**Background**
Children from about eight upward like to build a machine and then watch it go. We need an eight-legged walking spider robot, sold as a kit of parts. The buyer builds it at home, puts in a cell, and it walks straight ahead across a table or floor. It needs no remote control and no steering.

**Goals**
- It walks at 100 mm/s or more on a hard floor in its long-step build, and stands steadily when switched off at any point of its step.
- Its feet lift at least 10 mm at mid-swing, so that it can cope with a thin rug.
- The builder can change the length of its step and see the effect.
- The gears can be seen at work.
- It can be picked up with one finger while it walks.
- One alkaline cell gives at least an hour of walking.

**Constraints**
- Volume: 100,000 kits a year.
- Size, built, at any point of the step: at most 190 mm long, 115 mm wide and 100 mm high.
- Mass with its cell: at most 150 g.
- Supply: one AA cell (IEC R6, up to 14.5 mm across, 49.2 to 50.5 mm long). Rating: 1.5 V, 0.9 W. The cell is changed without tools.
- The buyer builds with bare hands: no tools, glue or soldering.
- Use is indoors and dry. A child will hold the legs while it runs, and this must not break anything.
- The maker is a toy moulder. Its moulds open in one straight line, without sliding cores, and its bench crew is small, so the factory can put together one sub-assembly at most.

# The design

## What walking asks of one cell

I size for the 150 g limit, a weight of 1.47 N. Three cases count: steady walking, a foot held by a child while the motor stalls, and the push of a child's hands during building.

For steadiness I want four feet down at all times, in two sets that take turns.

## Choosing the leg

- **Jansen linkage:** a flat foot path, but six links a leg besides the crank, so 48 for eight legs.
- **Klann linkage:** a leg, a connecting rod and two rockers, so 32. I take this one.

The crank radius is 5.5 mm. The rod is 39 mm long with its elbow at 18 mm, and the rockers are 17.5 and 30 mm. Each foot then travels about 34 mm along the floor in half a turn, and passes about 12 mm above it at mid-swing. The price is a body that rises and falls about 5 mm, with the cross shaft between 32 and 37 mm above the floor.

A second knee hole, 26.5 mm from the hip instead of 21, gives the shorter step, about 24 mm.

## Four cranks for eight legs

Each crank gear works one leg from each face, half a turn apart. Two gear frames stand 62 mm apart, with leg planes 21 and 41 mm from the middle. At each end of the toy the feet on the floor are always one frame's outer foot and the other's inner foot, 62 mm apart, with the body between them.

The rod sweeps across the crank's centre, so no axle can pass there. Each gear runs instead on 17 mm rings in 17.3 mm windows of the frame's plates.

## Where the motor goes

A size 130 motor is 37 mm long over its shaft. The inner pivot pegs leave 22.6 mm between their tabs. Laid across beside them, the motor would widen the toy from 101.4 to about 116 mm before any wall or gear. It therefore lies lengthwise, and a crown gear turns the drive through the corner.

## Gearing and torque

The stages are 9:23, 8:30, 8:32 and 15:20, together 51.1 to 1. At 0.6 A the motor turns at about 6,530 rpm, so the cranks turn at 128 rpm. Two steps a turn give 68 mm × 128/60 = 145 mm/s.

| All four cranks together | Torque |
|---|---|
| Needed to raise the body: 1.47 N × 7 mm per radian | 10 mN m |
| Available at 0.6 A, 65 % efficiency | 17 mN m |
| Available at stall, 1.3 A | 44 mN m |

A plastic worm would save stages. At perhaps 35 % efficiency it would leave 9 mN m at 0.6 A, less than the body needs.

If one held leg takes the whole stall torque:

- The shaft passes 44 × 15/20 = 33 mN m, or 37 with a tenth lost in the last mesh. The frame pinion's teeth then carry 37/7.5 = 4.9 N, or 4.9/(6.2 × 1 × 0.29) = 2.7 MPa.
- The crank peg carries 44/5.5 = 8 N where the push is square to the crank, and more near the dead points, which must be worked out before release. At 1.7 mm from its seat this bends the 3.6 mm pin to 3 MPa.
- The lower rocker carries 8 × 39/21 = 15 N, or 1.6 MPa in its 6.4 × 1.5 mm blade.
- The rod bends most, at its elbow: 8 × 18 = 144 N mm, or about 11 MPa in its 7.4 × 1.5 mm blade.
- The last gearbox mesh carries 37/8 = 4.6 N, about 13 MPa on teeth 2.8 mm wide. Acetal, which yields near 65 MPa, takes that.

The cross shaft is 2.2 mm hexagon. It keys the frame pinions without pins or screws and runs in two brass eyelets.

## Joints for bare hands

**Push fits.** A plain interference fit depends too much on moulding scatter. Each gripping seat instead clears its pin by 0.08 mm, and three short ribs grip it. They yield at 60 MPa on 0.7 mm², so a seat takes 60 × 0.7 × 0.35 = 15 N.

**Leg pivots.** Hip, knee, elbow and upper pivot are bayonets: a stud with two lugs passes a keyhole and is turned. The keyholes line up only outside the working swing. Pegs with finger tabs hold the other two pivots. To change the step, the builder pulls a leg's two pegs and twists the rod into the other knee hole. For the inner front legs the frame comes off first: the gearbox leaves a crank peg at most 5.5 mm to come out, and its pin is 7.5 mm long.

**Handle.** Two split pegs snap into sockets in the deck that are walled on all four sides. The hoop leaves a finger 16.4 mm across and 15.4 mm over the cell, and the cell slides out beneath it.

## Pieces, materials and processes

At this volume every plastic piece deserves a mould. Each is shaped for a straight opening: small windows behind the studs let the core form the lugs' undersides.

| Pieces | Material | Process |
|---|---|---|
| Deck, handle, gearbox clamp, switch cover, brace | translucent ABS | injection moulded |
| Frame plates, frame pinions, crank gears, pegs | translucent ABS | injection moulded |
| Legs, connecting rods, rockers | translucent ABS | injection moulded |
| Gearbox case and cover | clear ABS | injection moulded |
| Four gearbox gears | acetal | injection moulded |
| Foot sleeves | natural rubber | cut from extruded tube |
| Cross shaft | mild steel, nickel plated | cut from drawn hexagon |
| Two cell contacts | spring steel, nickel plated | coiled |

The fast gearbox gears are acetal for low friction and wear. The slow frame gears can be ABS, which keeps them translucent.

Bought parts are the motor, an SS12F15 slide switch, two 1.5 × 14 mm gear pins, two eyelets, two 2.2 × 9.5 mm tapping screws and the cell.

## Three leads and no board

Cell, switch and motor form one loop. One lead runs from the motor up round the deck's edge to the front contact. A long one runs under the cross shaft to the switch, and a short one from there to the rear contact. The factory solders them at motor and switch; the builder twists them onto the contacts' eyes.

## Who builds what

The factory closes the gearbox, with motor and shaft inside, using the two screws. The switch hangs from it on its soldered lead, so this is one sub-assembly. The builder then:

1. Hangs the gearbox under the deck and snaps on the clamp.
2. Fits switch, cover, contacts and handle.
3. Sets the gears of each frame to the pointers on its plates, closes the frame and adds its legs.
4. Pushes on one frame, then the brace, then the other frame.
5. Drops in the cell.

## Check against the brief

| Target | Verdict |
|---|---|
| 100 mm/s | 145 mm/s without slip; to be tested |
| Straight ahead | both frames turn on one shaft and step alike; drift is to be tested |
| Steady when off | met: four feet down, on both sides of the body; the weight turns the motor back with 10 × 0.65/51.1 = 0.13 mN m, less than its own friction of 0.18 A × 1.18 mN m/A = 0.21 mN m |
| Foot lift 10 mm | met at mid-swing, about 12 mm; the rug is to be tested |
| Two step lengths | met: two knee holes, though the inner front legs are changed with their frame off |
| Gears visible | met: translucent frames, clear gearbox |
| One-finger lift | met: opening 16.4 mm wide and 15.4 mm high, for a child's finger about 13 mm thick |
| One hour a cell | needs 0.6 Ah at 0.6 A, where an alkaline AA gives over 1 Ah; walking on its falling voltage is to be tested |
| 190 × 115 × 100 mm | met: about 164 × 101.4 × 86 mm at the worst points |
| 150 g | met: at most 133 g, 110 g for the kit and 23 g for its cell |
| 1.5 V, 0.9 W | met at the rated 0.6 A; a stall briefly draws 2 W |
| Cell changed without tools | met: it lifts out of an open trough, 14.8 mm wide for cells up to 14.5 mm; the front spring takes up lengths of 49.2 to 50.5 mm |
| Bare hands | no tools needed; the hardest push is to be tested with children |
| Held legs | not met yet: the stall current overloads the switch; under a square push the ABS pieces above reach 11 MPa and yield near 40; the leg's bending and the dead points must be worked out, and the winding's 1.3² × 0.75 = 1.3 W of heat tested |
| Straight-opening moulds, one factory sub-assembly | met: windows free the studs' lugs; only the gearbox with its switch comes assembled |

The push and the switch stay open; the motor's shaft is a trade-off I accept:

- Closing a frame, or pushing the second one home, engages four seats at once. That takes 60 N, or 100 N if friction reaches 0.6. If children can't manage it, the seats' ribs must shrink.
- The rated 0.6 A and the stall current of 1.3 A both exceed the switch's 0.5 A rating at 50 V, though it breaks only 2 W. There is no fuse; the circuit's resistance limits the current. Before release the SS12F15, which the model that follows still carries, must give way to a slide switch rated for at least 2 A DC, and the deck's pocket and the switch cover must fit it. A fresh cell of 1.6 V raises the stall current to 1.3 × 1.6/1.5 = 1.4 A, and the circuit's resistance is an estimate.
- The motor's shaft ends 0.4 mm short of the crown gear's pinion, so a motor with a longer shaft won't fit.

design.py (build123d, millimetres) builds the pieces and their assembly, and ends with product, the parts list, where each made piece names the folder of its shop programs. Its other words: bodies: what moves as one, the first standing still; joins: how the copies of a body hold; joints: a tree, each at 0 in the pose drawn; stops: copies that meet at the end of a range; loops: pins that close a linkage; couples: gears, screws, belts and cables; cables: drawn only; order: each copy with the way it comes from, and how far; show: about six seconds of the product at work; yearly: how many are made in a year; spec: the ratings, loads, sizes and flows of such a product; drives: what moves each axis; balances: it walks, flies, swims or balances; tolerances: datums, sizes and fits that matter, by piece. Part 1 of 2:

FILE: design.py
"""Eight-legged spider robot kit: one motor, a gearbox, two gear frames and eight Klann legs.

The motor points to -y. Heights in the lists of sizes count from the cross shaft.
"""
import cmath
import math
from collections import namedtuple

from build123d import *


# Mouldings
DRAFT = 0.5
BOSS_DRAFT = 1
WALL = 1.5
PLAY = 0.2  # in the legs' pivots, on the diameter and along them
# Push fits: the seat's wall is clear of the pin and guides it, and three short ribs grip it where a plate or web backs the boss.
# They give way at 60 MPa on 0.7 mm2, so that a seat takes 15 N by hand (friction 0.35; 25 N at 0.6).
SEAT_PLAY = 0.08  # of the wall, on the diameter
CRUSH = 0.08  # the pin is so much wider than the ribs' crests
RIB_W = 0.3
RIB_GRIP = 0.7  # length of crest on the pin
RIB_RAMP = 0.4
SEAT_STRAIGHT = 2.3  # length of pin that stands in the straight end of a seat; the rest has draft
HOOK_ROOM = 0.15  # between a hook and what it catches
LEAD_IN = 0.4  # chamfer of pegs and posts
BARB = 0.8  # catch of the clamp's hooks
EJECTOR_MARK = (3.4, 0.1)  # diameter, depth

# Linkage: (outward from the cross shaft, up)
LOWER_PIVOT = (32.5, -9)
UPPER_PIVOT = (15.5, 16)
CRANK_R = 5.5
ROD_ELBOW = 18
ROD_L = 39
LOWER_ROCKER_L = 17.5
UPPER_ROCKER_L = 30
KNEE_HOLES = (21, 26.5)  # along the leg from the hip: long stride, short stride
KNEE_HOLE = KNEE_HOLES[0]  # the one in use
CRANK_ANGLE = 54  # the rear cranks' pins on their +x faces, up from +y

# Links
EYE_T = 3
EYE_D = 8.2
EYE_EDGE = 0.4
ELBOW_EYE_D = 7.6
HIP_D = 8.6
BLADE_T = 1.5
ROD_W = 7.4
LOWER_ROCKER_W = 6.4
UPPER_ROCKER_W = 10.8
LEG_R = 76  # the leg's spine is an arc
LEG_L = 70
LEG_T = 1.8
LEG_RIB_D = 2.7
LEG_WIDTHS = ((0, 9.2), (13, 9.6), (26, 8.6), (39, 6.9), (50, 5.5), (60, 4.1), (68.5, 3))  # along the spine, width
KNEE_KEY_ANGLE = -42  # the keyholes line up with the lugs only outside the stride
SLEEVE_D = 5.4
SLEEVE_BORE = 3.2
SLEEVE_L = 12
SLEEVE_PAST = 1.5  # beyond the leg's tip

# Bayonets and pegs
STUD_D = 3.2
LUG_SPAN = 5.2
LUG_W = 1.6
LUG_T = 1.5
LUG_UNDER = EYE_T + 2 * PLAY
KEY_PLAY = 0.4
PEG_JOURNAL_D = 4.5
PEG_PIN_D = 3.6
PIVOT_PIN_L = 5
CRANK_PIN_L = 7.5
PEG_COLLAR_D = 8
PEG_COLLAR_T = 2.8
PEG_BEAD = 0.3  # the collar's two beads stand so high and are four times as wide
PEG_TAB = (7.6, 5.2, 2)  # wide, long, thick

# Side frames: depths count from a frame's middle plane
FRAME_X = 31
PLATE_IN = 3.3
PLATE_OUT = PLATE_IN + WALL
PLATE_END = 37
PLATE_BOTTOM = -14.5
PLATE_SHOULDER = ((PLATE_END, -7), (31.5, 8.5), (15.5, 23))  # an arc up to the horn
PLATE_SADDLE = ((8, 19.3), (0, 18.3))
PLATE_RIM = 1.2
LEDGE_W = 2.6  # along the bottom edge
WINDOW_BEAD_D = 19.8
LINK_SEAT = 5.1  # face that rods and upper rockers lie on
LAYER = EYE_T + PLAY
LINK_DEPTH = LINK_SEAT + PLAY + EYE_T / 2  # rods and upper rockers
LEG_DEPTH = LINK_DEPTH + LAYER  # legs and lower rockers
TUBE_D = 6.4
TUBE_END = 8.8
SOCKET_D = 8
SPIGOT_D = 6.1
SPIGOT_L = 2.6
SPIGOT_LEAD = 0.3
BRACE_PIN = (8.2, -12.2)
BRACE_PIN_D = 2.4
BRACE_PIN_L = 12  # through both plates
BRACE_NOTCH = (1.5, 2.8)  # under each pin: wide at the seat, at the plate's edge
BRACE_TUBE_D = 4.5
BRACE_BAR = 2.8
BRACE_RIB = (1.2, 3.4)  # thick, high
BRACE_BLOCK = 3.5
BRACE_WAIST = (8, 4.4)  # where the bars cross

# Frame gears
FRAME_MODULE = 1
FRAME_BACKLASH = 0.2
GEAR_PLAY = 0.3  # of rings and hubs in the plates, on the diameter
PINION_TEETH = 15
CRANK_TEETH = 20
CRANK_Y = FRAME_MODULE * (PINION_TEETH + CRANK_TEETH) / 2
GEAR_W = 2 * PLATE_IN - 2 * PLAY
CRANK_RING_D = 17
CRANK_RING_BORE = 14.8
CRANK_SOCKET_D = 5.9
CRANK_BACK_BORE = 3.2  # the far end of a peg's socket takes no peg
CRANK_HUB = (4.6, 2.2)  # diameter, bore
CRANK_HUB_END = PLATE_OUT - 0.3  # it carries the gate's stub, well under the rod
CRANK_MARKS = (1.8, 8.2, 9.2)  # diameter, pitches
LOW_SOCKET_R = 4.2
LOW_SOCKET = (5.2, 3.2)  # diameter, bore
PINION_HUB_D = 4.8
PINION_BOSS_D = 7.2
PINION_RIM_BORE = 10
SHAFT_AF = 2.2
SHAFT_L = 72
HEX_PLAY = 0.05  # the frame pinions slide onto the shaft by hand
HEX_GRIP = 0.08  # the maker presses the output gear on against a depth stop
# Timing: a frame is closed and put on the shaft with each crank's peg socket and the pinion's dot at the plate's pointers.
TIMING_ANGLE = 90 / CRANK_TEETH  # the cranks then stand so far over and under the line of centres
POINTER = (1, 0.25)  # radius, depth
TIMING_DOT = (1, 0.3)  # diameter, depth
PINION_DOT_R = 6.5

# Gearbox
BOX_MODULE = 0.5
BOX_BACKLASH = 0.1
# With all play taken up (0.07 between the spur gears' centres, 0.1 at the crown) each mesh keeps a contact ratio of 1.2 at its pitch circle.
MOTOR_PINION_TEETH = 9
CROWN_TEETH = 23
BOX_PINION_TEETH = 8
MIDDLE_TEETH = 30
OUTPUT_TEETH = 32
BOX_SHIFT = 0.4  # profile shift: plus on the pinions, minus on the wheels
PINION_ADDENDUM = 0.65  # a little short, to leave a land on the tips
BOX_WHEEL_RIM = 11.2  # inside diameter
BOX_WHEEL_WEB = 1.2
CROWN_RADII = (5.6, 6.45)  # further in, the pinion would undercut the teeth
CROWN_FACE = (1.95, 3.05, 4.2)  # x of the tooth tips, the roots and the back
MIDDLE_WHEEL_X = (-1.9, 0.6)
OUTPUT_WHEEL_X = (1.2, 4)
GEAR_HUB_X = (-3, 4.6)  # all three gears reach from thrust face to thrust face
GEAR_FLOAT = 0.1  # at each end
GEAR_HUB_D = 3.6
CROWN_HUB_D = 3.1  # under the pinion's roots
OUTPUT_HUB_D = 5
OUTPUT_SLEEVE_D = 3.9  # where the hub passes the middle wheel
GATE_PAD = (2, 0.6)  # beside a hub: diameter, and room for the gate's stub under the thrust face
GEAR_PIN_D = 1.5
GEAR_BORE = GEAR_PIN_D + 0.06
GEAR_PIN_L = 14
MOTOR_PINION_L = 4.5
MOTOR_PINION_GRIP = 0.06  # a plain bore, pressed on by the maker
MOTOR_PINION_SCATTER = 0.035  # of that bore, each way
MOTOR_PINION_AT = 3.5  # from the can's face
MOTOR_Z = 1.5
MIDDLE_PITCH = BOX_MODULE * (BOX_PINION_TEETH + OUTPUT_TEETH) / 2
CROWN_PITCH = MIDDLE_PITCH + BOX_MODULE * (BOX_PINION_TEETH + MIDDLE_TEETH) / 2
CROWN_AXLE = (-math.sqrt(CROWN_PITCH**2 - MOTOR_Z**2), MOTOR_Z)
MIDDLE_AXLE = tuple(v * MIDDLE_PITCH / CROWN_PITCH for v in CROWN_AXLE)
CASE_X = 9
CASE_H = 22.5
CASE_REAR = 11.5
CASE_FRONT = -31.5
CASE_WALL = 1.1
CASE_SLEEVE_END = -41
CASE_COLLAR = (1.3, 4)  # at the sleeve's mouth: thick, corner radius
CASE_SCREWS = ((8.3, MOTOR_Z + 8), (-27, MOTOR_Z - 8))
CASE_DOWELS = ((8.5, MOTOR_Z - 8.2), (-27, MOTOR_Z + 8.2))  # the slimmer bosses leave room for the output wheel
CASE_BOSS_D = 4.4
CASE_BOSS_GAP = 1  # a boss that would stand nearer to an end wall fills the corner
CASE_BOSS_ROOT = 0.3  # radius
BUSH_BOSS = (5.6, 10)  # diameter, reach from the middle
BUSH_D = 3
BUSH_WALL = 0.2
BUSH_L = 4
BUSH_GRIP = 0.015  # a plain seat that keeps 9 MPa; the output gear shuts the flange in
BUSH_FLANGE_D = 5
CASE_DOWEL_D = 2
CASE_DOWEL_L = 2.5
SCREW_D = 2.2  # ST2.2 pan head tapping screw
SCREW_L = 9.5
SCREW_HEAD = (4.2, 1.8)
SCREW_SEAT = -2.5
SCREW_PILOT = 1.8
TONGUE_W = 13.2
TONGUE_HOOK = (2.3, 1.8)  # reach over the end cap, length
COMB_Z = (-4.7, -0.9, 3.9, 7.7)  # fingers that guide the motor's leads
COMB_X = 11.3
COMB_FINGER = (5, 1.1)
EAR_AT = (-12, -9)
EAR_Z = (9.7, 11.1)
EAR_PIN_D = 2.2

# Motor, size 130
MOTOR_D = 20.1
MOTOR_FLATS = 15.1
MOTOR_ROOM = 0.05  # round the can and its boss; the halves close on its flats
MOTOR_CAN = 20
MOTOR_CAP = 5
MOTOR_BOSS = (6.1, 1.6)
MOTOR_REAR_BOSS = (10, 2)
MOTOR_SHAFT_D = 2
MOTOR_SHAFT_L = 9
MOTOR_TAG_PITCH = 11
MOTOR_TAG_X = 9.4
MOTOR_VENT_X = 2.3
MOTOR_VENT = (0.5, 4.4, 1.6)
MOTOR_HOLE = (1.8, 3.5)  # air holes in the can: diameter, from its face
MOTOR_SLOT = (1.2, 7, 10.5)  # pressed into each flat: wide, long, from the face
MOTOR_TAB = (2.2, 1.4, 0.6)  # staked into the end cap: wide, long, thick

# Deck
DECK_Z = 13.5
DECK_UNDER = DECK_Z - WALL / 2
DECK_TOP = DECK_Z + WALL / 2
DECK_X = 13.3
DECK_TAIL = 48.2
DECK_EDGE = 0.4
DECK_MARKS = ((10.8, 13), (10.8, 29.5))
DECK_NOSE = ((DECK_X, -4.5), (15.1, -13), (15.8, -21.5), (14.8, -31.5), (13, -39), (10.2, -45), (5.5, -50.3), (0, -52.3))
POST_Y = 7.7
POST_D = 3.6
POST_END = 30
GUSSET_T = 1.3
GUSSET_TOP = (22.5, 16.3)  # at the trough, at the frame
TROUGH_X = 8.6
TROUGH_WALL = 1.2
TROUGH_Y = (-25.5, 34.5)
TROUGH_END_WALL = 1.8
TROUGH_SIDE_TOP = 24
TROUGH_END_TOP = 26.7
NOTCH_RIB = (0.7, 0.1)  # on each cheek of a contact's notch: wide, bite on the neck
SPIRAL_BAY = (11.4, 0.9)  # the recess for a contact's coil: wide, deep
CRADLE_Y = (-10, 23)
CRADLE = (9.3, 2.9, 1.1)  # wide, high, thick
WIRE_HOLE = (9.5, -33.5)
WIRE_HOLE_D = 2.4
WIRE_SLIT = 1.2  # from the hole to the deck's edge
WIRE_SLOT_Y = 36.6
WIRE_SLOT = (3, 2.4)
CLAMP_Y = -22.5
CLAMP_L = 9
CLAMP_SLOT = (9.95, 12.5)
HANDLE_D = 3.2
HANDLE_X = 11.8
HANDLE_PATH = ((HANDLE_X, 16.5), (HANDLE_X, 29.5), (9.8, 35.5), (9.8, 46.8))
HANDLE_BEND_R = 4.4
HANDLE_FOOT = (5, 2.8)  # diameter, height
# Each foot is a split peg in a closed socket, so that spreading or pinching the hoop frees no barb.
PRONG_SPAN = 3.3  # square
PRONG_T = 1.15
PRONG_BARB = (0.4, 1.3)  # catch, length
HANDLE_SOCKET = (5.4, 5.6, 5.5)  # across, along, deep
SOCKET_PLAY = 0.1

# Cell (IEC R6, AA) and its contacts
CELL_D = 14.3
CELL_L = 50.3
CELL_NUB = (5.1, 1.2)
CELL_Z = 22.5
CONTACT_WIRE = 0.7
CONTACT_EYE = (300, 1.7)  # degrees, radius
NECK_R = 2.1
NECK_TURNS = 6
NECK_PITCH = 0.75
SPIRAL_RADII = (2.7, 3.3, 4, 4.6)  # half turns
CONE_RADII = (5, 5.1, 4.5, 4, 3.5, 3, 2.5, 2.2)  # half turns
# The cone gives 1.2 N a mm: 2.9 N on the shortest cell (49.2), 4.4 N on the longest (50.5).
# It is drawn at its free length, and so reaches into the cell by its preload
MINUS_PRELOAD = 3.3
PLUS_PRELOAD = 0.2
CELL_BASE = TROUGH_Y[1] - TROUGH_END_WALL - CONTACT_WIRE + PLUS_PRELOAD - CELL_L
CONE_FITTED = CELL_BASE - TROUGH_Y[0] - TROUGH_END_WALL - CONTACT_WIRE
# Each half turn is opened by its share of the preload, so that all stand equally far apart against the cell.
CONE_RISES = [CONE_FITTED / len(CONE_RADII) + MINUS_PRELOAD * r**3 / sum(each**3 for each in CONE_RADII) for r in CONE_RADII]
PLUS_COILS = ((360 * NECK_TURNS, NECK_R, NECK_PITCH), *((180, r, 0) for r in SPIRAL_RADII))  # degrees, radius, pitch
MINUS_COILS = (*PLUS_COILS, *((180, r, 2 * rise) for r, rise in zip(CONE_RADII, CONE_RISES)), (180, NECK_R, 0))
LEAD_D = 1.1

# Slide switch (SS12F15) and its cover
SWITCH_Y = 43
SWITCH_PLATE = (19.5, 5.8, 0.4)
SWITCH_BODY = (10.6, 5.8, 5)
SWITCH_HOLE_PITCH = 15
SWITCH_PIN_D = 2
SWITCH_PIN_L = 2.6  # under the deck
SWITCH_KNOB = (3, 7.5)  # square, high
SWITCH_TRAVEL = 3
SWITCH_TAG_PITCH = 3
SWITCH_TAG_L = 2.6
TAG_T = 0.4
SWITCH_PAD = (23.5, 8.8, 1.25)
COVER_DEPTH = 9
COVER_WALL = 1.1

MIN_Z = (Align.CENTER, Align.CENTER, Align.MIN)
MAX_Z = (Align.CENTER, Align.CENTER, Align.MAX)


# ---------------------------------------------------------------- features that pieces share


def pin(d, z0, z1, lead=0.0):
    """A straight pin or hole from z0 to z1, with a lead-in chamfer at z1."""
    with BuildPart() as body:
        with Locations((0, 0, (z0 + z1) / 2)):
            Cylinder(d / 2, abs(z1 - z0))
        if lead:
            chamfer(body.edges().group_by(Axis.Z)[-1 if z1 > z0 else 0], lead)
    return body.part


def boss(d, z0, z1, draft=BOSS_DRAFT):
    """A boss of diameter d at z0 that narrows toward z1 by the draft."""
    height = abs(z1 - z0)
    return Solid.make_cone(d / 2, d / 2 - height * math.tan(math.radians(draft)), height, Plane((0, 0, z0), z_dir=(0, 0, z1 - z0)))


def seat(d, z0, z1, lead=0.25):
    """A straight hole from its mouth at z0 to z1, with a lead-in chamfer."""
    mouth = Solid.make_cone(d / 2 + lead, d / 2, lead, Plane((0, 0, z0), z_dir=(0, 0, z1 - z0)))
    return pin(d, z0, z1) + mouth


def ribbed_seat(d, z0, z1, reach=None, lead=0.2):
    """The seat of a pin of diameter d, from its mouth at z0 to z1. The ribs take the last of the pin's full diameter, which ends reach from the mouth."""
    way = math.copysign(1, z1 - z0)
    reach = reach or abs(z1 - z0)
    foot, drafted = z0 + way * (reach - RIB_GRIP - RIB_RAMP), reach - SEAT_STRAIGHT
    with BuildPart() as hole:
        add(seat(d + SEAT_PLAY, z0, z1, lead))
        if drafted > 2 * lead:
            add(boss(d + SEAT_PLAY + 2 * drafted * math.tan(math.radians(DRAFT)), z0, z0 + way * drafted, DRAFT))
        with BuildPart(mode=Mode.SUBTRACT):
            with BuildSketch(Plane.XY.offset(foot)):
                with PolarLocations(d / 2, 3, start_angle=90):
                    Rectangle(RIB_W, RIB_W)
            extrude(amount=z1 - foot)
            add(Solid.make_cone((d + SEAT_PLAY) / 2, (d - CRUSH) / 2, RIB_RAMP, Plane((0, 0, foot), z_dir=(0, 0, way))), mode=Mode.SUBTRACT)
            add(pin(d - CRUSH, foot + way * RIB_RAMP, z1), mode=Mode.SUBTRACT)
    return hole.part


def eye(d, z0=-EYE_T / 2):
    """The round pad at a link's pivot."""
    with BuildPart() as pad:
        add(pin(d, z0, EYE_T / 2))
        fillet(pad.edges().filter_by(GeomType.CIRCLE).filter_by(lambda e: abs(e.arc_center.Z) > BLADE_T / 2), EYE_EDGE)
    return pad.part


def keyhole():
    with BuildSketch() as hole:
        Circle((STUD_D + PLAY) / 2)
        SlotOverall(LUG_SPAN + KEY_PLAY, LUG_W + KEY_PLAY)
    return hole.sketch


def lug_windows(z0, z):
    """The two openings from z0 up, through which the mould forms the undersides of the lugs of a stud that stands at z."""
    with BuildPart() as windows:
        with BuildSketch(Plane.XY.offset(z0)):
            SlotOverall(LUG_SPAN + KEY_PLAY, LUG_W + KEY_PLAY)
            Rectangle(STUD_D - 0.5, STUD_D, mode=Mode.SUBTRACT)
        extrude(amount=z + LUG_UNDER - z0, taper=DRAFT)
    return windows.part


def stud(z):
    """A bayonet stud on a face at z: an eye turns under its two lugs, which lie along x."""
    with BuildPart() as body:
        add(boss(STUD_D + 0.06, z, z + LUG_UNDER + LUG_T + 0.3))
        chamfer(body.edges().group_by(Axis.Z)[-1], 0.25)
        with BuildSketch(Plane.XY.offset(z + LUG_UNDER)):
            SlotOverall(LUG_SPAN, LUG_W)
        extrude(amount=LUG_T, taper=BOSS_DRAFT)
    return body.part


def involute(angle):
    return math.tan(angle) - angle


def half_tooth(module, teeth, shift, thinning, r):
    """Half the angle that a 20 degree involute tooth takes up at radius r."""
    pressure = math.radians(20)
    base = module * teeth / 2 * math.cos(pressure)
    thickness = module * (math.pi / 2 + 2 * shift * math.tan(pressure)) - thinning
    return thickness / (module * teeth) + involute(pressure) - involute(math.acos(min(base / r, 1)))


def spur(module, teeth, backlash, shift=0.0, tip=None, inset=0.0):
    """The outline of a spur gear with a tooth on +x; inset moves it in all round."""
    pitch = module * teeth / 2
    tip = (tip or pitch + module) - inset
    root = pitch + module * (shift - 1.25) - inset
    start = max(root, pitch * math.cos(math.radians(20)))
    flank = [(r, half_tooth(module, teeth, shift, backlash / 2 + 2.2 * inset, r)) for r in (start, 0.6 * start + 0.4 * tip, tip)]
    with BuildSketch() as gear:
        with BuildLine():
            for k in range(teeth):
                at = lambda r, angle: (r * math.cos(angle + k * math.tau / teeth), r * math.sin(angle + k * math.tau / teeth))
                foot = flank[0][1]
                for side in (-1, 1):
                    ThreePointArc(*[at(r, side * angle) for r, angle in flank])
                    if start > root:
                        Line(at(root, side * foot), at(start, side * foot))
                Line(at(tip, -flank[2][1]), at(tip, flank[2][1]))
                Line(at(root, foot), at(root, math.tau / teeth - foot))
        make_face()
    return gear.sketch


def frame_teeth(teeth):
    """The blank of a frame gear, drafted both ways from its middle plane."""
    inset = GEAR_W / 2 * math.tan(math.radians(BOSS_DRAFT))
    with BuildPart() as blank:
        with BuildSketch():
            add(spur(FRAME_MODULE, teeth, FRAME_BACKLASH))
        with BuildSketch(Plane.XY.offset(GEAR_W / 2)):
            add(spur(FRAME_MODULE, teeth, FRAME_BACKLASH, inset=inset))
        loft(ruled=True)
        mirror(about=Plane.XY)
    return blank.part


def box_pinion(teeth=BOX_PINION_TEETH):
    return spur(BOX_MODULE, teeth, BOX_BACKLASH, BOX_SHIFT, BOX_MODULE * teeth / 2 + PINION_ADDENDUM)


def box_wheel(teeth):
    return spur(BOX_MODULE, teeth, BOX_BACKLASH, -BOX_SHIFT, BOX_MODULE * (teeth / 2 + 1 - BOX_SHIFT))


def slab(sketch, z0, z1):
    with BuildPart() as body:
        with BuildSketch(Plane.XY.offset(z0)):
            add(sketch)
        extrude(amount=z1 - z0)
    return body.part


def hexagon(across_flats):
    with BuildSketch() as section:
        RegularPolygon(across_flats / 2, 6, major_radius=False)
    return section.sketch


# ---------------------------------------------------------------- legs (transparent ABS)


def spine(s, side=0.0):
    """The point s along the leg's spine from the hip and side off it, as a complex number."""
    return 1j * ((LEG_R + side) * cmath.exp(-1j * s / LEG_R) - LEG_R)


def xy(point):
    return point.real, point.imag


KNEE_KEY = math.degrees(cmath.phase(spine(KNEE_HOLES[0]))) + KNEE_KEY_ANGLE


def make_leg():
    tip_at, tip_w = LEG_WIDTHS[-1]
    with BuildPart() as leg:
        with BuildSketch():
            with BuildLine():
                back = Spline([xy(spine(s, w / 2)) for s, w in LEG_WIDTHS])
                belly = Spline([xy(spine(s, -w / 2)) for s, w in LEG_WIDTHS])
                ThreePointArc(back @ 0, (-LEG_WIDTHS[0][1] / 2, 0), belly @ 0)
                ThreePointArc(back @ 1, xy(spine(LEG_L)), belly @ 1)
            make_face()
        extrude(amount=LEG_T / 2, both=True)
        with BuildSketch(Plane.YZ):  # a round rib along the spine
            Circle(LEG_RIB_D / 2)
        revolve(axis=Axis((0, -LEG_R, 0), (0, 0, -1)), revolution_arc=math.degrees(tip_at / LEG_R))
        add(eye(HIP_D))
        with BuildPart() as knee_pad:
            with BuildSketch():
                first, second = (spine(s) for s in KNEE_HOLES)
                SlotCenterPoint(xy((first + second) / 2), xy(second), ELBOW_EYE_D)
            extrude(amount=EYE_T / 2, both=True)
            fillet(knee_pad.edges().filter_by(Axis.Z, reverse=True), EYE_EDGE)
        with BuildSketch():
            add(keyhole())
            with Locations(*[xy(spine(s)) for s in KNEE_HOLES]):
                add(keyhole(), rotation=KNEE_KEY)
        extrude(amount=EYE_T, both=True, mode=Mode.SUBTRACT)
    return leg.part


def make_connecting_rod():
    with BuildPart() as rod:
        with BuildSketch():
            with Locations((ROD_L / 2, 0)):
                Rectangle(ROD_L, ROD_W)
        extrude(amount=BLADE_T / 2, both=True)
        with Locations((0, 0), (ROD_L, 0)):
            add(eye(EYE_D))
        with Locations((ROD_ELBOW, 0)):
            add(eye(ROD_W - 0.4, z0=0))
        with Locations((ROD_ELBOW, 0), (ROD_L, 0)):
            add(stud(EYE_T / 2))
            add(lug_windows(-EYE_T / 2, EYE_T / 2), mode=Mode.SUBTRACT)
        Hole((PEG_JOURNAL_D + PLAY) / 2)
    return rod.part


def make_upper_rocker():
    root_w, hip_w = EYE_D - 0.5, HIP_D - 0.5
    with BuildPart() as rocker:
        with BuildSketch():
            with BuildLine():
                for side in (-1, 1):
                    ThreePointArc((0, side * root_w / 2), (UPPER_ROCKER_L / 2, side * UPPER_ROCKER_W / 2), (UPPER_ROCKER_L, side * hip_w / 2))
                Line((0, -root_w / 2), (0, root_w / 2))
                Line((UPPER_ROCKER_L, -hip_w / 2), (UPPER_ROCKER_L, hip_w / 2))
            make_face()
        extrude(amount=BLADE_T / 2, both=True)
        add(eye(EYE_D))
        with Locations((UPPER_ROCKER_L, 0)):
            add(eye(HIP_D))
            add(stud(EYE_T / 2))
            add(lug_windows(-EYE_T / 2, EYE_T / 2), mode=Mode.SUBTRACT)
        extrude(keyhole(), EYE_T, both=True, mode=Mode.SUBTRACT)
    return rocker.part


def make_lower_rocker():
    with BuildPart() as rocker:
        with BuildSketch():
            with Locations((LOWER_ROCKER_L / 2, 0)):
                Rectangle(LOWER_ROCKER_L, LOWER_ROCKER_W)
        extrude(amount=BLADE_T / 2, both=True)
        add(eye(EYE_D))
        Hole((PEG_JOURNAL_D + PLAY) / 2)
        with Locations((LOWER_ROCKER_L, 0)):
            add(eye(ELBOW_EYE_D))
            add(slab(keyhole(), -EYE_T, EYE_T), mode=Mode.SUBTRACT)
    return rocker.part


def make_foot_sleeve():
    with BuildPart() as sleeve:
        with BuildSketch():
            Circle(SLEEVE_D / 2)
            Circle(SLEEVE_BORE / 2, mode=Mode.SUBTRACT)
        extrude(amount=SLEEVE_L)
    return sleeve.part


def peg(pin_l):
    """A pivot with a finger tab, along x; its shoulder seats at x = 0."""
    tab_w, tab_l, tab_t = PEG_TAB
    collar = EYE_T + 2 * PLAY
    top = collar + PEG_COLLAR_T
    r_pin, r_journal, r_collar = PEG_PIN_D / 2, PEG_JOURNAL_D / 2, PEG_COLLAR_D / 2
    beads = [(x - k * PEG_BEAD, r_collar - drop * PEG_BEAD) for x in (top, collar + 4 * PEG_BEAD) for k, drop in ((0, 1), (1, 0), (3, 0), (4, 1))]
    drafted = pin_l - LEAD_IN - SEAT_STRAIGHT  # the pin follows the draft of its seat
    root = ((0, r_pin + drafted * math.tan(math.radians(DRAFT))), (-drafted, r_pin))
    with BuildPart() as body:
        with BuildSketch():
            Polygon((-pin_l, 0), (top, 0), *beads, (collar, r_journal), (0, r_journal), *root, (LEAD_IN - pin_l, r_pin), (-pin_l, r_pin - LEAD_IN), align=None)
        revolve(axis=Axis.X)
        with BuildSketch() as tab:
            with Locations((top - 0.5, 0)):
                Rectangle(tab_l + 0.5, tab_w, align=(Align.MIN, Align.CENTER))
            fillet(tab.vertices().group_by(Axis.X)[-1], 2.4)
        extrude(amount=tab_t / 2, both=True)
        with BuildSketch(Plane.XY.offset(tab_t / 2), Plane.XY.offset(-tab_t / 2)):  # finger recesses
            with Locations((top + tab_l / 2 - 0.2, 0)):
                RectangleRounded(tab_l - 1.4, tab_w - 2, 1.4)
        extrude(amount=0.25, both=True, mode=Mode.SUBTRACT)
    return body.part


def make_pivot_peg():
    return peg(PIVOT_PIN_L)


def make_crank_peg():
    return peg(CRANK_PIN_L)


# ---------------------------------------------------------------- side frames (transparent ABS)


def both(point):
    """A point and its mirror image in x."""
    return (point[0], point[1]), (-point[0], point[1])


def plate_outline():
    with BuildSketch() as outline:
        with BuildLine():
            Polyline((0, PLATE_SADDLE[1][1]), (0, PLATE_BOTTOM), (PLATE_END, PLATE_BOTTOM), PLATE_SHOULDER[0])
            ThreePointArc(*PLATE_SHOULDER)
            ThreePointArc(PLATE_SHOULDER[-1], *PLATE_SADDLE)
        make_face()
        fillet(outline.vertices().sort_by(Axis.Y)[-1], 4)
        fillet(outline.vertices().group_by(Axis.Y)[0].sort_by(Axis.X)[-1], 5)
        mirror(about=Plane.YZ)
    return outline.sketch


def side_plate(outer):
    """A plate of a gear frame: x fore and aft, y up, z out from the frame's middle plane."""
    posts, pivots = both((POST_Y, DECK_Z)), both(LOWER_PIVOT)
    rim_top, middle = PLATE_OUT + PLATE_RIM, PLATE_IN + WALL / 2
    with BuildPart() as plate:
        add(slab(plate_outline(), PLATE_IN, PLATE_OUT))
        with BuildSketch(Plane.XY.offset(PLATE_OUT)):  # stiffening ledge along the bottom edge
            with Locations((0, PLATE_BOTTOM)):
                Rectangle(2 * LOWER_PIVOT[0] - 8, PLATE_RIM, align=(Align.CENTER, Align.MIN))
            with Locations(*both(BRACE_PIN)):
                Rectangle(BRACE_TUBE_D + 2, 8, mode=Mode.SUBTRACT)
        extrude(amount=LEDGE_W if outer else PLATE_RIM, taper=DRAFT)
        with Locations(*both((CRANK_Y, 0))):
            add(pin(WINDOW_BEAD_D, PLATE_OUT, LINK_SEAT, lead=0.2))
        with Locations(*posts):
            add(boss(TUBE_D, PLATE_OUT, TUBE_END))
        with Locations(*pivots):
            add(boss(TUBE_D, PLATE_OUT, LINK_SEAT + LAYER))
        with Locations(*both(BRACE_PIN)):
            add(boss(BRACE_TUBE_D, PLATE_OUT, rim_top))
            add(boss(BRACE_TUBE_D, PLATE_IN, 0))
        add(boss(PINION_BOSS_D, PLATE_OUT, rim_top))
        with Locations(*posts, *pivots):  # spacers: sockets on the outer plate, spigots on the inner
            add(boss(SOCKET_D, PLATE_IN, 0))
            if outer:
                add(ribbed_seat(SPIGOT_D, 0, SPIGOT_L + PLAY, reach=SPIGOT_L - SPIGOT_LEAD), mode=Mode.SUBTRACT)
            else:
                add(pin(SPIGOT_D, 0, -SPIGOT_L, lead=SPIGOT_LEAD))
        with Locations(*[Location(at, 90) for at in both(UPPER_PIVOT)]):
            add(pin(EYE_D - 1, PLATE_OUT, LINK_SEAT))
            add(stud(LINK_SEAT))
            add(lug_windows(PLATE_IN, LINK_SEAT), mode=Mode.SUBTRACT)
        for places, d, mouth in ((posts, POST_D, TUBE_END), (pivots, PEG_PIN_D, LINK_SEAT + LAYER)):
            with Locations(*places):  # a seat that grips, and a drafted bore behind it
                add(ribbed_seat(d, mouth, middle), mode=Mode.SUBTRACT)
                add(boss(d + 0.35, -SPIGOT_L, middle), mode=Mode.SUBTRACT)
        with Locations(*both(BRACE_PIN)):  # the inner plate grips the brace's pins, the outer guides their ends
            add(seat(BRACE_PIN_D + SEAT_PLAY, middle, rim_top, lead=0.1) if outer else ribbed_seat(BRACE_PIN_D, rim_top, middle), mode=Mode.SUBTRACT)
            add(boss(BRACE_PIN_D + 0.2, 0, middle), mode=Mode.SUBTRACT)
        if outer:  # its edge is notched under them
            with BuildSketch(Plane.XY.offset(PLATE_IN)):
                with Locations(*both(BRACE_PIN)):
                    neck, mouth, edge = BRACE_NOTCH[0] / 2, BRACE_NOTCH[1] / 2, PLATE_BOTTOM - BRACE_PIN[1]
                    Polygon((neck, 0), (-neck, 0), (-neck, edge + 1), (-mouth, edge - 0.1), (mouth, edge - 0.1), (neck, edge + 1), align=None)
            extrude(amount=PLATE_IN, both=True, mode=Mode.SUBTRACT)
        with Locations(*both((CRANK_Y, 0))):  # the cranks' rings run in these windows
            add(seat(CRANK_RING_D + GEAR_PLAY, PLATE_IN, LINK_SEAT), mode=Mode.SUBTRACT)
        add(seat(PINION_HUB_D + GEAR_PLAY, PLATE_IN, rim_top), mode=Mode.SUBTRACT)
        with BuildSketch(Plane.XY.offset(PLATE_OUT)):  # timing pointers
            for centre, r, angle in (((CRANK_Y, 0), WINDOW_BEAD_D / 2, TIMING_ANGLE), ((-CRANK_Y, 0), WINDOW_BEAD_D / 2, -TIMING_ANGLE), ((0, 0), PINION_DOT_R + 0.5, -90)):
                with Locations(centre):
                    with PolarLocations(r + 1.3 * POINTER[0], 1, start_angle=angle):
                        RegularPolygon(POINTER[0], 3, rotation=180)
        extrude(amount=-POINTER[1], mode=Mode.SUBTRACT)
    return plate.part


def make_inner_plate():
    return side_plate(outer=False)


def make_outer_plate():
    return side_plate(outer=True)


def crank_socket(side):
    """The seat of the peg on that face; the two faces' pegs stand half a turn apart."""
    with BuildPart() as socket:
        with Locations((side * CRANK_R, 0)):
            add(ribbed_seat(PEG_PIN_D, side * LINK_SEAT, side * (LINK_SEAT - CRANK_PIN_L - PLAY), reach=CRANK_PIN_L - LEAD_IN))
    return socket.part


def make_crank_gear():
    with BuildPart() as gear:
        add(frame_teeth(CRANK_TEETH))
        for side in (-1, 1):
            add(boss(CRANK_RING_D, side * GEAR_W / 2, side * PLATE_OUT))
            add(boss(CRANK_RING_BORE, side * PLATE_OUT, side * WALL / 2), mode=Mode.SUBTRACT)
            add(boss(CRANK_HUB[0], 0, side * CRANK_HUB_END))
            add(boss(CRANK_HUB[1], side * PLATE_OUT, side * WALL / 2), mode=Mode.SUBTRACT)
            with Locations(*both((CRANK_R, 0))):
                add(boss(CRANK_SOCKET_D, 0, side * LINK_SEAT))
            with Locations((0, LOW_SOCKET_R), (0, -LOW_SOCKET_R)):
                add(boss(LOW_SOCKET[0], 0, side * GEAR_W / 2))
                add(boss(LOW_SOCKET[1], side * GEAR_W / 2, side * WALL / 2), mode=Mode.SUBTRACT)
        for side in (-1, 1):
            add(crank_socket(side), mode=Mode.SUBTRACT)
            with Locations((side * CRANK_R, 0)):
                add(boss(CRANK_BACK_BORE, -side * LINK_SEAT, 0), mode=Mode.SUBTRACT)
        with GridLocations(*CRANK_MARKS[1:], 2, 2):  # ejector marks
            add(pin(CRANK_MARKS[0], -WALL / 2, EJECTOR_MARK[1] - WALL / 2), mode=Mode.SUBTRACT)
    return gear.part


def make_frame_pinion():
    hub_end = PLATE_OUT + PLATE_RIM
    with BuildPart() as pinion:
        add(frame_teeth(PINION_TEETH))
        for side in (-1, 1):
            add(boss(PINION_RIM_BORE, side * GEAR_W / 2, side * WALL / 2), mode=Mode.SUBTRACT)  # cored to an even wall
            add(boss(PINION_HUB_D + 0.15, 0, side * hub_end))
            with Locations((PINION_DOT_R, 0)):
                add(pin(TIMING_DOT[0], side * GEAR_W / 2, side * (GEAR_W / 2 - TIMING_DOT[1])), mode=Mode.SUBTRACT)
        for side in (-1, 1):
            add(seat(SHAFT_AF - 0.2, side * hub_end, 0, lead=0.5), mode=Mode.SUBTRACT)
        extrude(hexagon(SHAFT_AF + HEX_PLAY), hub_end, both=True, mode=Mode.SUBTRACT)
    return pinion.part


def make_brace():
    """The X tie under the gearbox, with its pins' axes at z = 0."""
    end = FRAME_X - PLATE_OUT - PLATE_RIM
    reach, spread = end - BRACE_BAR / 2, BRACE_PIN[0]
    slant = math.degrees(math.atan2(spread, reach))
    with BuildPart() as brace:
        for width, height in ((BRACE_BAR, WALL), BRACE_RIB):  # flat bars, and a rib on each face
            with BuildSketch():
                for angle in (-slant, slant):
                    Rectangle(2 * math.hypot(reach, spread), width, rotation=angle)
                with Locations(*both((reach, 0))):
                    Rectangle(width, 2 * spread)
            extrude(amount=height / 2, both=True)
        with GridLocations(2 * end - BRACE_BLOCK, 2 * spread, 2, 2):
            Box(BRACE_BLOCK, BRACE_BLOCK, BRACE_RIB[1] + 0.2)
        Box(*BRACE_WAIST, BRACE_BAR)
        with Locations(Plane.YZ):
            with Locations(*both((spread, 0))):
                for side in (-1, 1):
                    add(pin(BRACE_PIN_D, side * end, side * (end + BRACE_PIN_L), lead=0.3))
    return brace.part


# ---------------------------------------------------------------- deck and what it carries (transparent ABS)


def deck_outline():
    with BuildSketch() as outline:
        with BuildLine():
            Polyline(DECK_NOSE[-1], (0, DECK_TAIL), (DECK_X, DECK_TAIL), DECK_NOSE[0])
            Spline(*DECK_NOSE, tangents=((0.3, -1), (-1, 0)))
        make_face()
        fillet(outline.vertices().group_by(Axis.Y)[-1].sort_by(Axis.X)[-1], 4)
        mirror(about=Plane.YZ)
    return outline.sketch


def switch_pocket():
    with BuildSketch() as pocket:
        with Locations((0, SWITCH_Y)):
            RectangleRounded(SWITCH_PLATE[0] + 0.5, SWITCH_PLATE[1] + 0.4, 2)
    return pocket.sketch


def handle_sockets():
    """The two square holes for the handle's split pegs; they narrow downward by the draft."""
    depth = HANDLE_SOCKET[2]
    with BuildPart() as holes:
        with BuildSketch(Plane.XY.offset(DECK_TOP - depth)):
            with Locations(*both((HANDLE_X, 0))):
                Rectangle(PRONG_SPAN + SOCKET_PLAY, PRONG_SPAN + SOCKET_PLAY)
        extrude(amount=depth, taper=-DRAFT)
    return holes.part


def make_deck():
    front, rear = TROUGH_Y
    middle, length = (front + rear) / 2, rear - front
    shoulder = FRAME_X - TUBE_END
    neck = NECK_R + (CONTACT_WIRE + SEAT_PLAY) / 2
    crest = NECK_R + CONTACT_WIRE / 2 - NOTCH_RIB[1]
    bay_w, bay_depth = SPIRAL_BAY
    end_wall = TROUGH_END_WALL + bay_depth
    with BuildPart() as deck:
        add(slab(deck_outline(), DECK_UNDER, DECK_TOP))
        chamfer(deck.edges().group_by(Axis.Z)[-1], DECK_EDGE)
        with BuildSketch(Plane.XY.offset(DECK_TOP)):  # ejector marks
            with Locations(*[place for mark in DECK_MARKS for place in both(mark)]):
                Circle(EJECTOR_MARK[0] / 2)
        extrude(amount=-EJECTOR_MARK[1], mode=Mode.SUBTRACT)
        with BuildSketch(Plane.XY.offset(DECK_Z)) as lugs:  # the handle's sockets
            with Locations(*both((HANDLE_X, 0))):
                RectangleRounded(*HANDLE_SOCKET[:2], 1)
        extrude(amount=DECK_TOP - DECK_Z)
        extrude(lugs.sketch, DECK_TOP - HANDLE_SOCKET[2] - DECK_Z, taper=DRAFT)
        add(handle_sockets(), mode=Mode.SUBTRACT)
        with BuildPart() as posts:  # four posts, each under a gusset whose end stops the frame
            with BuildSketch(Plane.XY.offset(DECK_Z)):
                with Locations((0, -POST_Y), (0, POST_Y)):
                    Rectangle(2 * shoulder, GUSSET_T)
            extrude(amount=GUSSET_TOP[0] - DECK_Z, taper=DRAFT)
            with BuildSketch(Plane.XZ):
                Polygon((-shoulder, DECK_Z), (shoulder, DECK_Z), (shoulder, GUSSET_TOP[1]), (TROUGH_X, GUSSET_TOP[0]), (-TROUGH_X, GUSSET_TOP[0]), (-shoulder, GUSSET_TOP[1]), align=None)
            extrude(amount=2 * POST_Y, both=True, mode=Mode.INTERSECT)
            with Locations(Plane.YZ):
                with Locations(*both((POST_Y, DECK_Z))):
                    for side in (-1, 1):
                        add(pin(POST_D, side * (CASE_X + 0.5), side * POST_END, lead=LEAD_IN))
        with BuildSketch(Plane.XY.offset(DECK_TOP)):  # cell trough
            with Locations((0, middle)):
                Rectangle(2 * TROUGH_X, length)
        extrude(amount=TROUGH_END_TOP - DECK_TOP, taper=DRAFT)
        with BuildPart(mode=Mode.SUBTRACT) as bay:
            with BuildSketch(Plane.XY.offset(DECK_TOP)):
                with Locations((0, middle)):
                    Rectangle(2 * (TROUGH_X - TROUGH_WALL), length - 2 * end_wall)
            extrude(amount=TROUGH_END_TOP - DECK_TOP, taper=-DRAFT)
            fillet(bay.edges().group_by(Axis.Z)[0], 0.5)
        with Locations((0, middle, TROUGH_SIDE_TOP)):
            Box(3 * TROUGH_X, length - 2 * end_wall - 1, 5, align=MIN_Z, mode=Mode.SUBTRACT)
        with BuildPart(mode=Mode.SUBTRACT) as recesses:  # for the contacts' coils
            with BuildSketch(Plane.XY.offset(CELL_Z - bay_w / 2)):
                with Locations((0, middle)):
                    Rectangle(bay_w, length - 2 * TROUGH_END_WALL)
            extrude(amount=bay_w, taper=-DRAFT)
            fillet(recesses.edges().filter_by(Axis.Y).group_by(Axis.Z)[0], bay_w / 2 - 0.5)
        with BuildSketch(Plane.XZ.offset(-front + 1), Plane.XZ.offset(-rear + TROUGH_END_WALL + 1)):  # notches for the contacts' necks
            with Locations((0, CELL_Z)):
                Circle(neck)
                Polygon((-neck, 0), (neck, 0), (neck, 1.8), (neck + 1.8, 5), (-neck - 1.8, 5), (-neck, 1.8), align=None)
        extrude(amount=-TROUGH_END_WALL - 2, mode=Mode.SUBTRACT)
        with BuildSketch(Plane.XZ.offset(-front - TROUGH_END_WALL / 2), Plane.XZ.offset(-rear + TROUGH_END_WALL / 2)):  # upright ribs wedge the necks, and leave no undercut
            with Locations((0, CELL_Z)):
                Polygon((crest, -neck), (neck + 0.2, -neck), (neck + 0.2, 1.7), (crest, 0.9), align=None)
            mirror(about=Plane.YZ)
        extrude(amount=NOTCH_RIB[0] / 2, both=True)
        with BuildSketch(*[Plane.XZ.offset(-y) for y in CRADLE_Y]):  # cradles for the AA cell
            with Locations((0, DECK_TOP)):
                Rectangle(*CRADLE[:2], align=(Align.CENTER, Align.MIN))
            with Locations((0, CELL_Z)):
                Circle(CELL_D / 2, mode=Mode.SUBTRACT)
        extrude(amount=CRADLE[2] / 2, both=True)
        with BuildPart() as pad:  # raised roof of the switch's pocket
            with BuildSketch(Plane.XY.offset(DECK_TOP)):
                with Locations((0, SWITCH_Y)):
                    RectangleRounded(SWITCH_PAD[0], SWITCH_PAD[1], 3.5)
            extrude(amount=SWITCH_PAD[2])
            fillet(pad.edges().group_by(Axis.Z)[-1], 0.6)
        add(slab(switch_pocket(), DECK_UNDER, DECK_TOP), mode=Mode.SUBTRACT)
        with Locations(*both((SWITCH_HOLE_PITCH / 2, SWITCH_Y))):
            add(pin(SWITCH_PIN_D, DECK_TOP, DECK_UNDER - SWITCH_PIN_L, lead=0.3))
        with Locations(EAR_AT):  # locates the gearbox by its ear
            add(pin(EAR_PIN_D, DECK_UNDER, EAR_Z[0] - 0.3, lead=0.3))
        with BuildSketch(Plane.XY.offset(DECK_UNDER)):
            with Locations((0, SWITCH_Y)):
                Rectangle(SWITCH_KNOB[0] + SWITCH_TRAVEL + 0.8, SWITCH_KNOB[0] + 0.6)
            with Locations((0, WIRE_SLOT_Y)):
                Rectangle(*WIRE_SLOT)
            with Locations(WIRE_HOLE):
                Circle(WIRE_HOLE_D / 2)
                Rectangle(DECK_X, WIRE_SLIT, align=(Align.MIN, Align.CENTER))
            with Locations(*both((sum(CLAMP_SLOT) / 2, CLAMP_Y))):
                Rectangle(CLAMP_SLOT[1] - CLAMP_SLOT[0], CLAMP_L + PLAY)
        extrude(amount=WALL + SWITCH_PAD[2], mode=Mode.SUBTRACT)
    return deck.part


def make_handle():
    """x across the deck, y up."""
    hook = DECK_TOP - HANDLE_SOCKET[2] - HOOK_ROOM
    outside, (barb, barb_l) = PRONG_SPAN / 2, PRONG_BARB
    with BuildPart() as handle:
        with BuildLine() as path:
            FilletPolyline(*HANDLE_PATH, *[(-x, y) for x, y in HANDLE_PATH[::-1]], radius=HANDLE_BEND_R)
        with BuildSketch(Plane(path.line @ 0, z_dir=path.line % 0)):
            Circle(HANDLE_D / 2)
        sweep(path=path.line)
        with BuildPart() as feet:  # they stand on the deck
            with BuildSketch(Plane.XZ.offset(-DECK_TOP)):
                with Locations(*both((HANDLE_X, 0))):
                    Circle(HANDLE_FOOT[0] / 2)
            extrude(amount=-HANDLE_FOOT[1])
            fillet(feet.edges().group_by(Axis.Y)[-1], 0.7)
        with BuildSketch() as prongs:
            Polygon((outside - PRONG_T, DECK_TOP), (outside - PRONG_T, hook - barb_l), (outside - 0.2, hook - barb_l), (outside + barb, hook - 0.3), (outside + barb, hook), (outside, hook), (outside, DECK_TOP), align=None)
            mirror(about=Plane.YZ)
        with Locations(*both((HANDLE_X, 0))):
            add(slab(prongs.sketch, -outside, outside))
    return handle.part


def make_gearbox_clamp():
    """x across the deck, y up."""
    floor = MOTOR_Z - CASE_H / 2
    inner, hook = CLAMP_SLOT[0], DECK_TOP + HOOK_ROOM
    cheek, length = CASE_X + PLAY / 2, CLAMP_L / 2

    def section(z):
        d = abs(z) * math.tan(math.radians(DRAFT))  # draft from the middle
        half = ((cheek + d, floor - d), (cheek + d, floor + 4), (inner + d, DECK_UNDER - 2), (inner + d, hook + d), (inner - BARB + d, hook + d), (inner - BARB + d, hook + 0.5),
                (inner + 0.4 + d, hook + 2.2 - d), (inner + WALL - d, hook + 2.2 - d), (inner + WALL - d, DECK_UNDER - 2), (cheek + WALL - d, floor + 4), (cheek + WALL - d, floor - WALL + d))
        with BuildSketch(Plane.XY.offset(z)) as outline:
            Polygon(*half[::-1], *[(-x, y) for x, y in half], align=None)
            fillet(outline.vertices().group_by(Axis.Y)[0], 2 - d)
        return outline.sketch

    with BuildPart() as clamp:
        loft([section(z) for z in (-length, 0, length)], ruled=True)
    return clamp.part


def cover_room():
    """The inside of the switch cover, from its rim at z = 0 down."""
    with BuildPart() as room:
        with BuildSketch():
            RectangleRounded(SWITCH_BODY[0] + 0.5, SWITCH_BODY[1] + 0.5, 0.5)
        extrude(amount=COVER_WALL - COVER_DEPTH, taper=DRAFT)
        fillet(room.edges().group_by(Axis.Z)[0], 0.3)
    return room.part


def cover_slot():
    # The way out of the switch cover for two leads
    with BuildPart() as slot:
        with BuildSketch(Plane.XY.offset(2 - COVER_DEPTH)):
            with Locations((0, -SWITCH_BODY[1] / 2 - 1)):
                Rectangle(4.6, 4)
        extrude(amount=COVER_DEPTH, taper=-3)
    return slot.part


def make_switch_cover():
    with BuildPart() as cover:
        with BuildSketch():
            RectangleRounded(SWITCH_PAD[0], SWITCH_PAD[1] + 1, 3.5)
        extrude(amount=-COVER_WALL)
        with BuildSketch():
            RectangleRounded(SWITCH_BODY[0] + 0.5 + 2 * COVER_WALL, SWITCH_BODY[1] + 0.5 + 2 * COVER_WALL, 1.6)
        extrude(amount=-COVER_DEPTH, taper=DRAFT)
        fillet(cover.edges().group_by(Axis.Z)[0], 1)
        with Locations(*both((SWITCH_HOLE_PITCH / 2, 0))):  # these press the switch's ears against the deck
            add(pin(SWITCH_PIN_D + 2, -SWITCH_PIN_L, WALL - SWITCH_PLATE[2]))
            add(ribbed_seat(SWITCH_PIN_D, WALL - SWITCH_PLATE[2], -SWITCH_PIN_L, reach=WALL - SWITCH_PLATE[2] + SWITCH_PIN_L - 0.3), mode=Mode.SUBTRACT)
        add(cover_room(), mode=Mode.SUBTRACT)
        add(cover_slot(), mode=Mode.SUBTRACT)
    return cover.part


# ---------------------------------------------------------------- gearbox
# The halves are drawn with x along the robot's y, y up and z along the robot's x.


def motor_section(grow=0.0):
    with BuildSketch() as section:
        Circle(MOTOR_D / 2 + grow)
        Rectangle(MOTOR_FLATS, 2 * MOTOR_D, mode=Mode.INTERSECT)
    return section.sketch

def case_room(side):
    """The gear chamber of one half."""
    with BuildPart() as room:
        with BuildSketch():
            with Locations(((CASE_REAR + CASE_FRONT) / 2, MOTOR_Z)):
                RectangleRounded(CASE_REAR - CASE_FRONT - 2 * CASE_WALL, CASE_H - 2 * CASE_WALL, 0.6)
        extrude(amount=side * (CASE_X - CASE_WALL), taper=DRAFT)
        fillet(room.edges().group_by(Axis.Z)[-1 if side > 0 else 0], 0.4)
    return room.part


MOUTH = Plane((CASE_FRONT, MOTOR_Z, 0), x_dir=(0, 0, 1), z_dir=(-1, 0, 0))


def motor_room(side, length=MOTOR_CAN):
    """One half's seat for the size 130 motor, with the hole that centres its boss."""
    with BuildPart() as room:
        with BuildSketch(MOUTH.offset(-1)):
            add(motor_section(MOTOR_ROOM))
        extrude(amount=length + 1)
        with BuildSketch():
            with Locations((CASE_FRONT + 0.1, MOTOR_Z)):
                Rectangle(2 * length, 2 * CASE_H, align=(Align.MAX, Align.CENTER))
        extrude(amount=side * CASE_X, taper=DRAFT, mode=Mode.INTERSECT)
        with Locations(MOUTH):
            Cylinder(MOTOR_BOSS[0] / 2 + MOTOR_ROOM, 4 * CASE_WALL)
    return room.part


def bush_seat(side):
    """The face that a bush's flange lies on, inside the case, where the gears shut it in."""
    return GEAR_HUB_X[side > 0] + side * (GEAR_FLOAT + BUSH_WALL)


def wall_boss(d, place, z0, z1):
    """A boss in the gear chamber. It joins the top or bottom wall with its full width, and so leaves no slit for the mould to form."""
    r, (x, y) = d / 2, place
    along, up = math.copysign(1, x), math.copysign(1, y - MOTOR_Z)
    end = abs((CASE_REAR if x > 0 else CASE_FRONT) - x) - CASE_WALL / 2  # to the middle of each wall
    rim = (CASE_H - CASE_WALL) / 2 - abs(y - MOTOR_Z)
    in_corner = end - CASE_WALL / 2 - r < CASE_BOSS_GAP
    web = ((-r, 0), (0, 0), (0, -r), (end, -r), (end, rim), (-r, rim)) if in_corner else ((-r, 0), (r, 0), (r, rim), (-r, rim))
    with BuildPart() as body:
        with BuildSketch(Plane.XY.offset(z0)):
            with Locations(place):
                Circle(r)
                Polygon(*[(along * u, up * v) for u, v in web], align=None)
        extrude(amount=z1 - z0, taper=BOSS_DRAFT)
    return body.part


def case_half(side):
    floor = side * (CASE_X - CASE_WALL)
    with BuildPart() as half:
        with BuildSketch(MOUTH.offset(-0.5)):  # sleeve round the motor
            Circle(CASE_H / 2 - 0.05)
        extrude(amount=CASE_FRONT - CASE_SLEEVE_END + 0.5)
        with BuildSketch():
            with Locations(((CASE_REAR + CASE_SLEEVE_END) / 2, MOTOR_Z)):
                Rectangle(CASE_REAR - CASE_SLEEVE_END, 2 * CASE_H)
        extrude(amount=side * CASE_X, taper=DRAFT, mode=Mode.INTERSECT)
        with BuildSketch():
            with Locations(((CASE_REAR + CASE_FRONT) / 2, MOTOR_Z)):
                RectangleRounded(CASE_REAR - CASE_FRONT, CASE_H, 1.5)
        extrude(amount=side * CASE_X, taper=DRAFT)
        add(case_room(side), mode=Mode.SUBTRACT)
        add(motor_room(side), mode=Mode.SUBTRACT)
        hub = GEAR_HUB_X[side > 0] + side * GEAR_FLOAT
        with Locations(MIDDLE_AXLE, CROWN_AXLE):
            add(boss(GEAR_PIN_D + 2.3, floor, hub))
            add(seat(GEAR_PIN_D, hub, side * (GEAR_PIN_L / 2 + 0.2)), mode=Mode.SUBTRACT)
        add(boss(BUSH_BOSS[0], floor, bush_seat(side)))
        add(boss(BUSH_BOSS[0], floor, side * BUSH_BOSS[1]))
        add(seat(BUSH_D - BUSH_GRIP, bush_seat(side), side * BUSH_BOSS[1], lead=0.15), mode=Mode.SUBTRACT)
        for place in (*CASE_SCREWS, *CASE_DOWELS):
            add(wall_boss(CASE_BOSS_D, place, floor, 0))
            fillet(half.edges(Select.NEW).filter_by(lambda e: abs(e.center().Z) > CASE_BOSS_ROOT), CASE_BOSS_ROOT)
    return half.part


def make_gearbox_case():
    with BuildPart() as case:
        add(case_half(1))
        with BuildSketch(Plane.XY.offset(CASE_X - 1)):
            with Locations(*[(CASE_SLEEVE_END + 0.3, z) for z in COMB_Z]):
                Rectangle(*COMB_FINGER, align=(Align.MIN, Align.CENTER))
        extrude(amount=COMB_X - CASE_X + 1)
        with BuildPart() as collar:  # round the sleeve's mouth, with a gap for each lead
            with BuildSketch():
                with Locations((CASE_SLEEVE_END + 0.2, MOTOR_Z)):
                    Rectangle(CASE_COLLAR[0], CASE_H, align=(Align.MIN, Align.CENTER))
            extrude(amount=COMB_X, taper=DRAFT)
            fillet(collar.edges().filter_by(Axis.X).group_by(Axis.Z)[-1], CASE_COLLAR[1])
            for low, high in (COMB_Z[:2], COMB_Z[2:]):
                with Locations((CASE_SLEEVE_END, (low + high) / 2, CASE_X)):
                    Box(COMB_FINGER[0], high - low - COMB_FINGER[1], COMB_X, align=MIN_Z, mode=Mode.SUBTRACT)
            add(motor_room(1), mode=Mode.SUBTRACT)
        with Locations(*CASE_SCREWS):
            add(boss(SCREW_PILOT, 0, SCREW_SEAT + SCREW_L + 0.8), mode=Mode.SUBTRACT)
            add(seat(SCREW_PILOT, 0, 0.5, lead=0.3), mode=Mode.SUBTRACT)
        with Locations(*CASE_DOWELS):
            add(boss(CASE_DOWEL_D + 0.25, 0, CASE_X - CASE_WALL), mode=Mode.SUBTRACT)
    return case.part


def make_gearbox_cover():
    cap = CASE_FRONT - MOTOR_CAN - MOTOR_CAP - HOOK_ROOM
    flat = MOTOR_FLATS / 2
    reach, hook_l = TONGUE_HOOK
    with BuildPart() as cover:
        add(case_half(-1))
        with BuildSketch(Plane.XZ.offset(-MOTOR_Z)):  # the tongue hooks over the motor's end cap
            Polygon((CASE_SLEEVE_END + 1, -flat), (cap, -flat), (cap, reach - flat), (cap - 0.8, reach - flat), (cap - hook_l, 1 - flat), (cap - hook_l, -CASE_X), (CASE_SLEEVE_END + 1, -CASE_X), align=None)
        extrude(amount=TONGUE_W / 2, both=True)
        with BuildPart():  # the ear that takes the deck's pin
            with BuildSketch(Plane.XY.offset(0.5 - CASE_X)):
                with Locations((EAR_AT[1], sum(EAR_Z) / 2)):
                    Rectangle(12, EAR_Z[1] - EAR_Z[0])
            extrude(amount=-7, taper=DRAFT)
            with BuildSketch(Plane.XZ) as ear:
                Polygon((EAR_AT[1] - 5, 0.5 - CASE_X), (EAR_AT[1] - 3, EAR_AT[0] - 2.5), (EAR_AT[1] + 3, EAR_AT[0] - 2.5), (EAR_AT[1] + 5, 0.5 - CASE_X), align=None)
                fillet(ear.vertices().group_by(Axis.Y)[0], 2.5)
            extrude(amount=CASE_H, both=True, mode=Mode.INTERSECT)
        add(ear_slot(), mode=Mode.SUBTRACT)
        for place in CASE_SCREWS:
            add(wall_boss(SCREW_HEAD[0] + 2, place, CASE_WALL - CASE_X, SCREW_SEAT + 0.6))
        with Locations(*CASE_SCREWS):
            add(boss(SCREW_HEAD[0] + 0.45, -CASE_X, SCREW_SEAT), mode=Mode.SUBTRACT)
            add(pin(SCREW_D + 0.2, SCREW_SEAT, 0), mode=Mode.SUBTRACT)
        with Locations(*CASE_DOWELS):
            add(pin(CASE_DOWEL_D, 0, CASE_DOWEL_L, lead=0.3))
            add(boss(CASE_BOSS_D - 2, -CASE_X, -WALL), mode=Mode.SUBTRACT)
    return cover.part


def ear_slot():
    # The ear's slot runs on through the wall, so that the core forms it
    mouth, r = CASE_WALL + 0.5 - CASE_X, (EAR_PIN_D + PLAY) / 2
    with BuildPart() as slot:
        with BuildSketch(Plane.XY.offset(mouth)):
            with Locations((EAR_AT[1], sum(EAR_Z) / 2)):
                Rectangle(2 * r + 0.1, EAR_Z[1] - EAR_Z[0] + 0.3)
        extrude(amount=EAR_AT[0] - r - mouth, taper=DRAFT)
        fillet(slot.edges().filter_by(Axis.Y).group_by(Axis.Z)[0], r - 0.1)
    return slot.part


def make_motor_pinion():
    with BuildPart() as pinion:
        add(slab(box_pinion(MOTOR_PINION_TEETH), 0, MOTOR_PINION_L))
        add(seat(MOTOR_SHAFT_D - MOTOR_PINION_GRIP, 0, MOTOR_PINION_L, lead=0.15), mode=Mode.SUBTRACT)
    return pinion.part


def crown_section(r):
    """A crown tooth at radius r: the rack tooth that fits the motor's pinion there."""
    tip, root, _ = CROWN_FACE
    rolling = r * MOTOR_PINION_TEETH / CROWN_TEETH
    slope = math.tan(math.acos(min(BOX_MODULE * MOTOR_PINION_TEETH / 2 * math.cos(math.radians(20)) / rolling, 0.97)))
    width = rolling * (math.tau / MOTOR_PINION_TEETH - 2 * half_tooth(BOX_MODULE, MOTOR_PINION_TEETH, BOX_SHIFT, BOX_BACKLASH / 2, rolling)) - BOX_BACKLASH
    top, foot = (width / 2 + (z - rolling) * slope for z in (tip, root))
    return Face(Wire.make_polygon([(r, -top, tip), (r, top, tip), (r, foot, root), (r, -foot, root)]))


def make_crown_gear():
    _, root, back = CROWN_FACE
    with BuildPart() as gear:
        add(pin(2 * CROWN_RADII[1] + 0.2, root, back))
        add(slab(box_pinion(), MIDDLE_WHEEL_X[0] - 0.5, root))
        add(pin(CROWN_HUB_D, GEAR_HUB_X[0] + GEAR_FLOAT, MIDDLE_WHEEL_X[0]))  # all of its float lies at this end
        add(pin(GEAR_HUB_D, back, GEAR_HUB_X[1] + GEAR_FLOAT))  # the mesh pushes this end against the case, and it is cut to run there
        tooth = Solid.make_loft([crown_section(r).outer_wire() for r in CROWN_RADII], ruled=True)
        with PolarLocations(0, CROWN_TEETH):
            add(tooth)
        Hole(GEAR_BORE / 2)
    return gear.part


def gate_radius(hub_d):
    """Where the gate's pad stands: against the hub, and outside the face that the hub runs on."""
    return hub_d / 2 + 0.35 * GATE_PAD[0]


def make_middle_gear():
    with BuildPart() as gear:
        add(slab(box_wheel(MIDDLE_TEETH), *MIDDLE_WHEEL_X))
        add(slab(box_pinion(), MIDDLE_WHEEL_X[1], GEAR_HUB_X[1]))
        add(boss(BOX_WHEEL_RIM, MIDDLE_WHEEL_X[0], MIDDLE_WHEEL_X[1] - BOX_WHEEL_WEB), mode=Mode.SUBTRACT)
        add(pin(GEAR_HUB_D, GEAR_HUB_X[0], MIDDLE_WHEEL_X[1]))
        with Locations((gate_radius(GEAR_HUB_D), 0)):
            add(pin(GATE_PAD[0], MIDDLE_WHEEL_X[1], GEAR_HUB_X[0] + GATE_PAD[1]))
        Hole(GEAR_BORE / 2)
    return gear.part
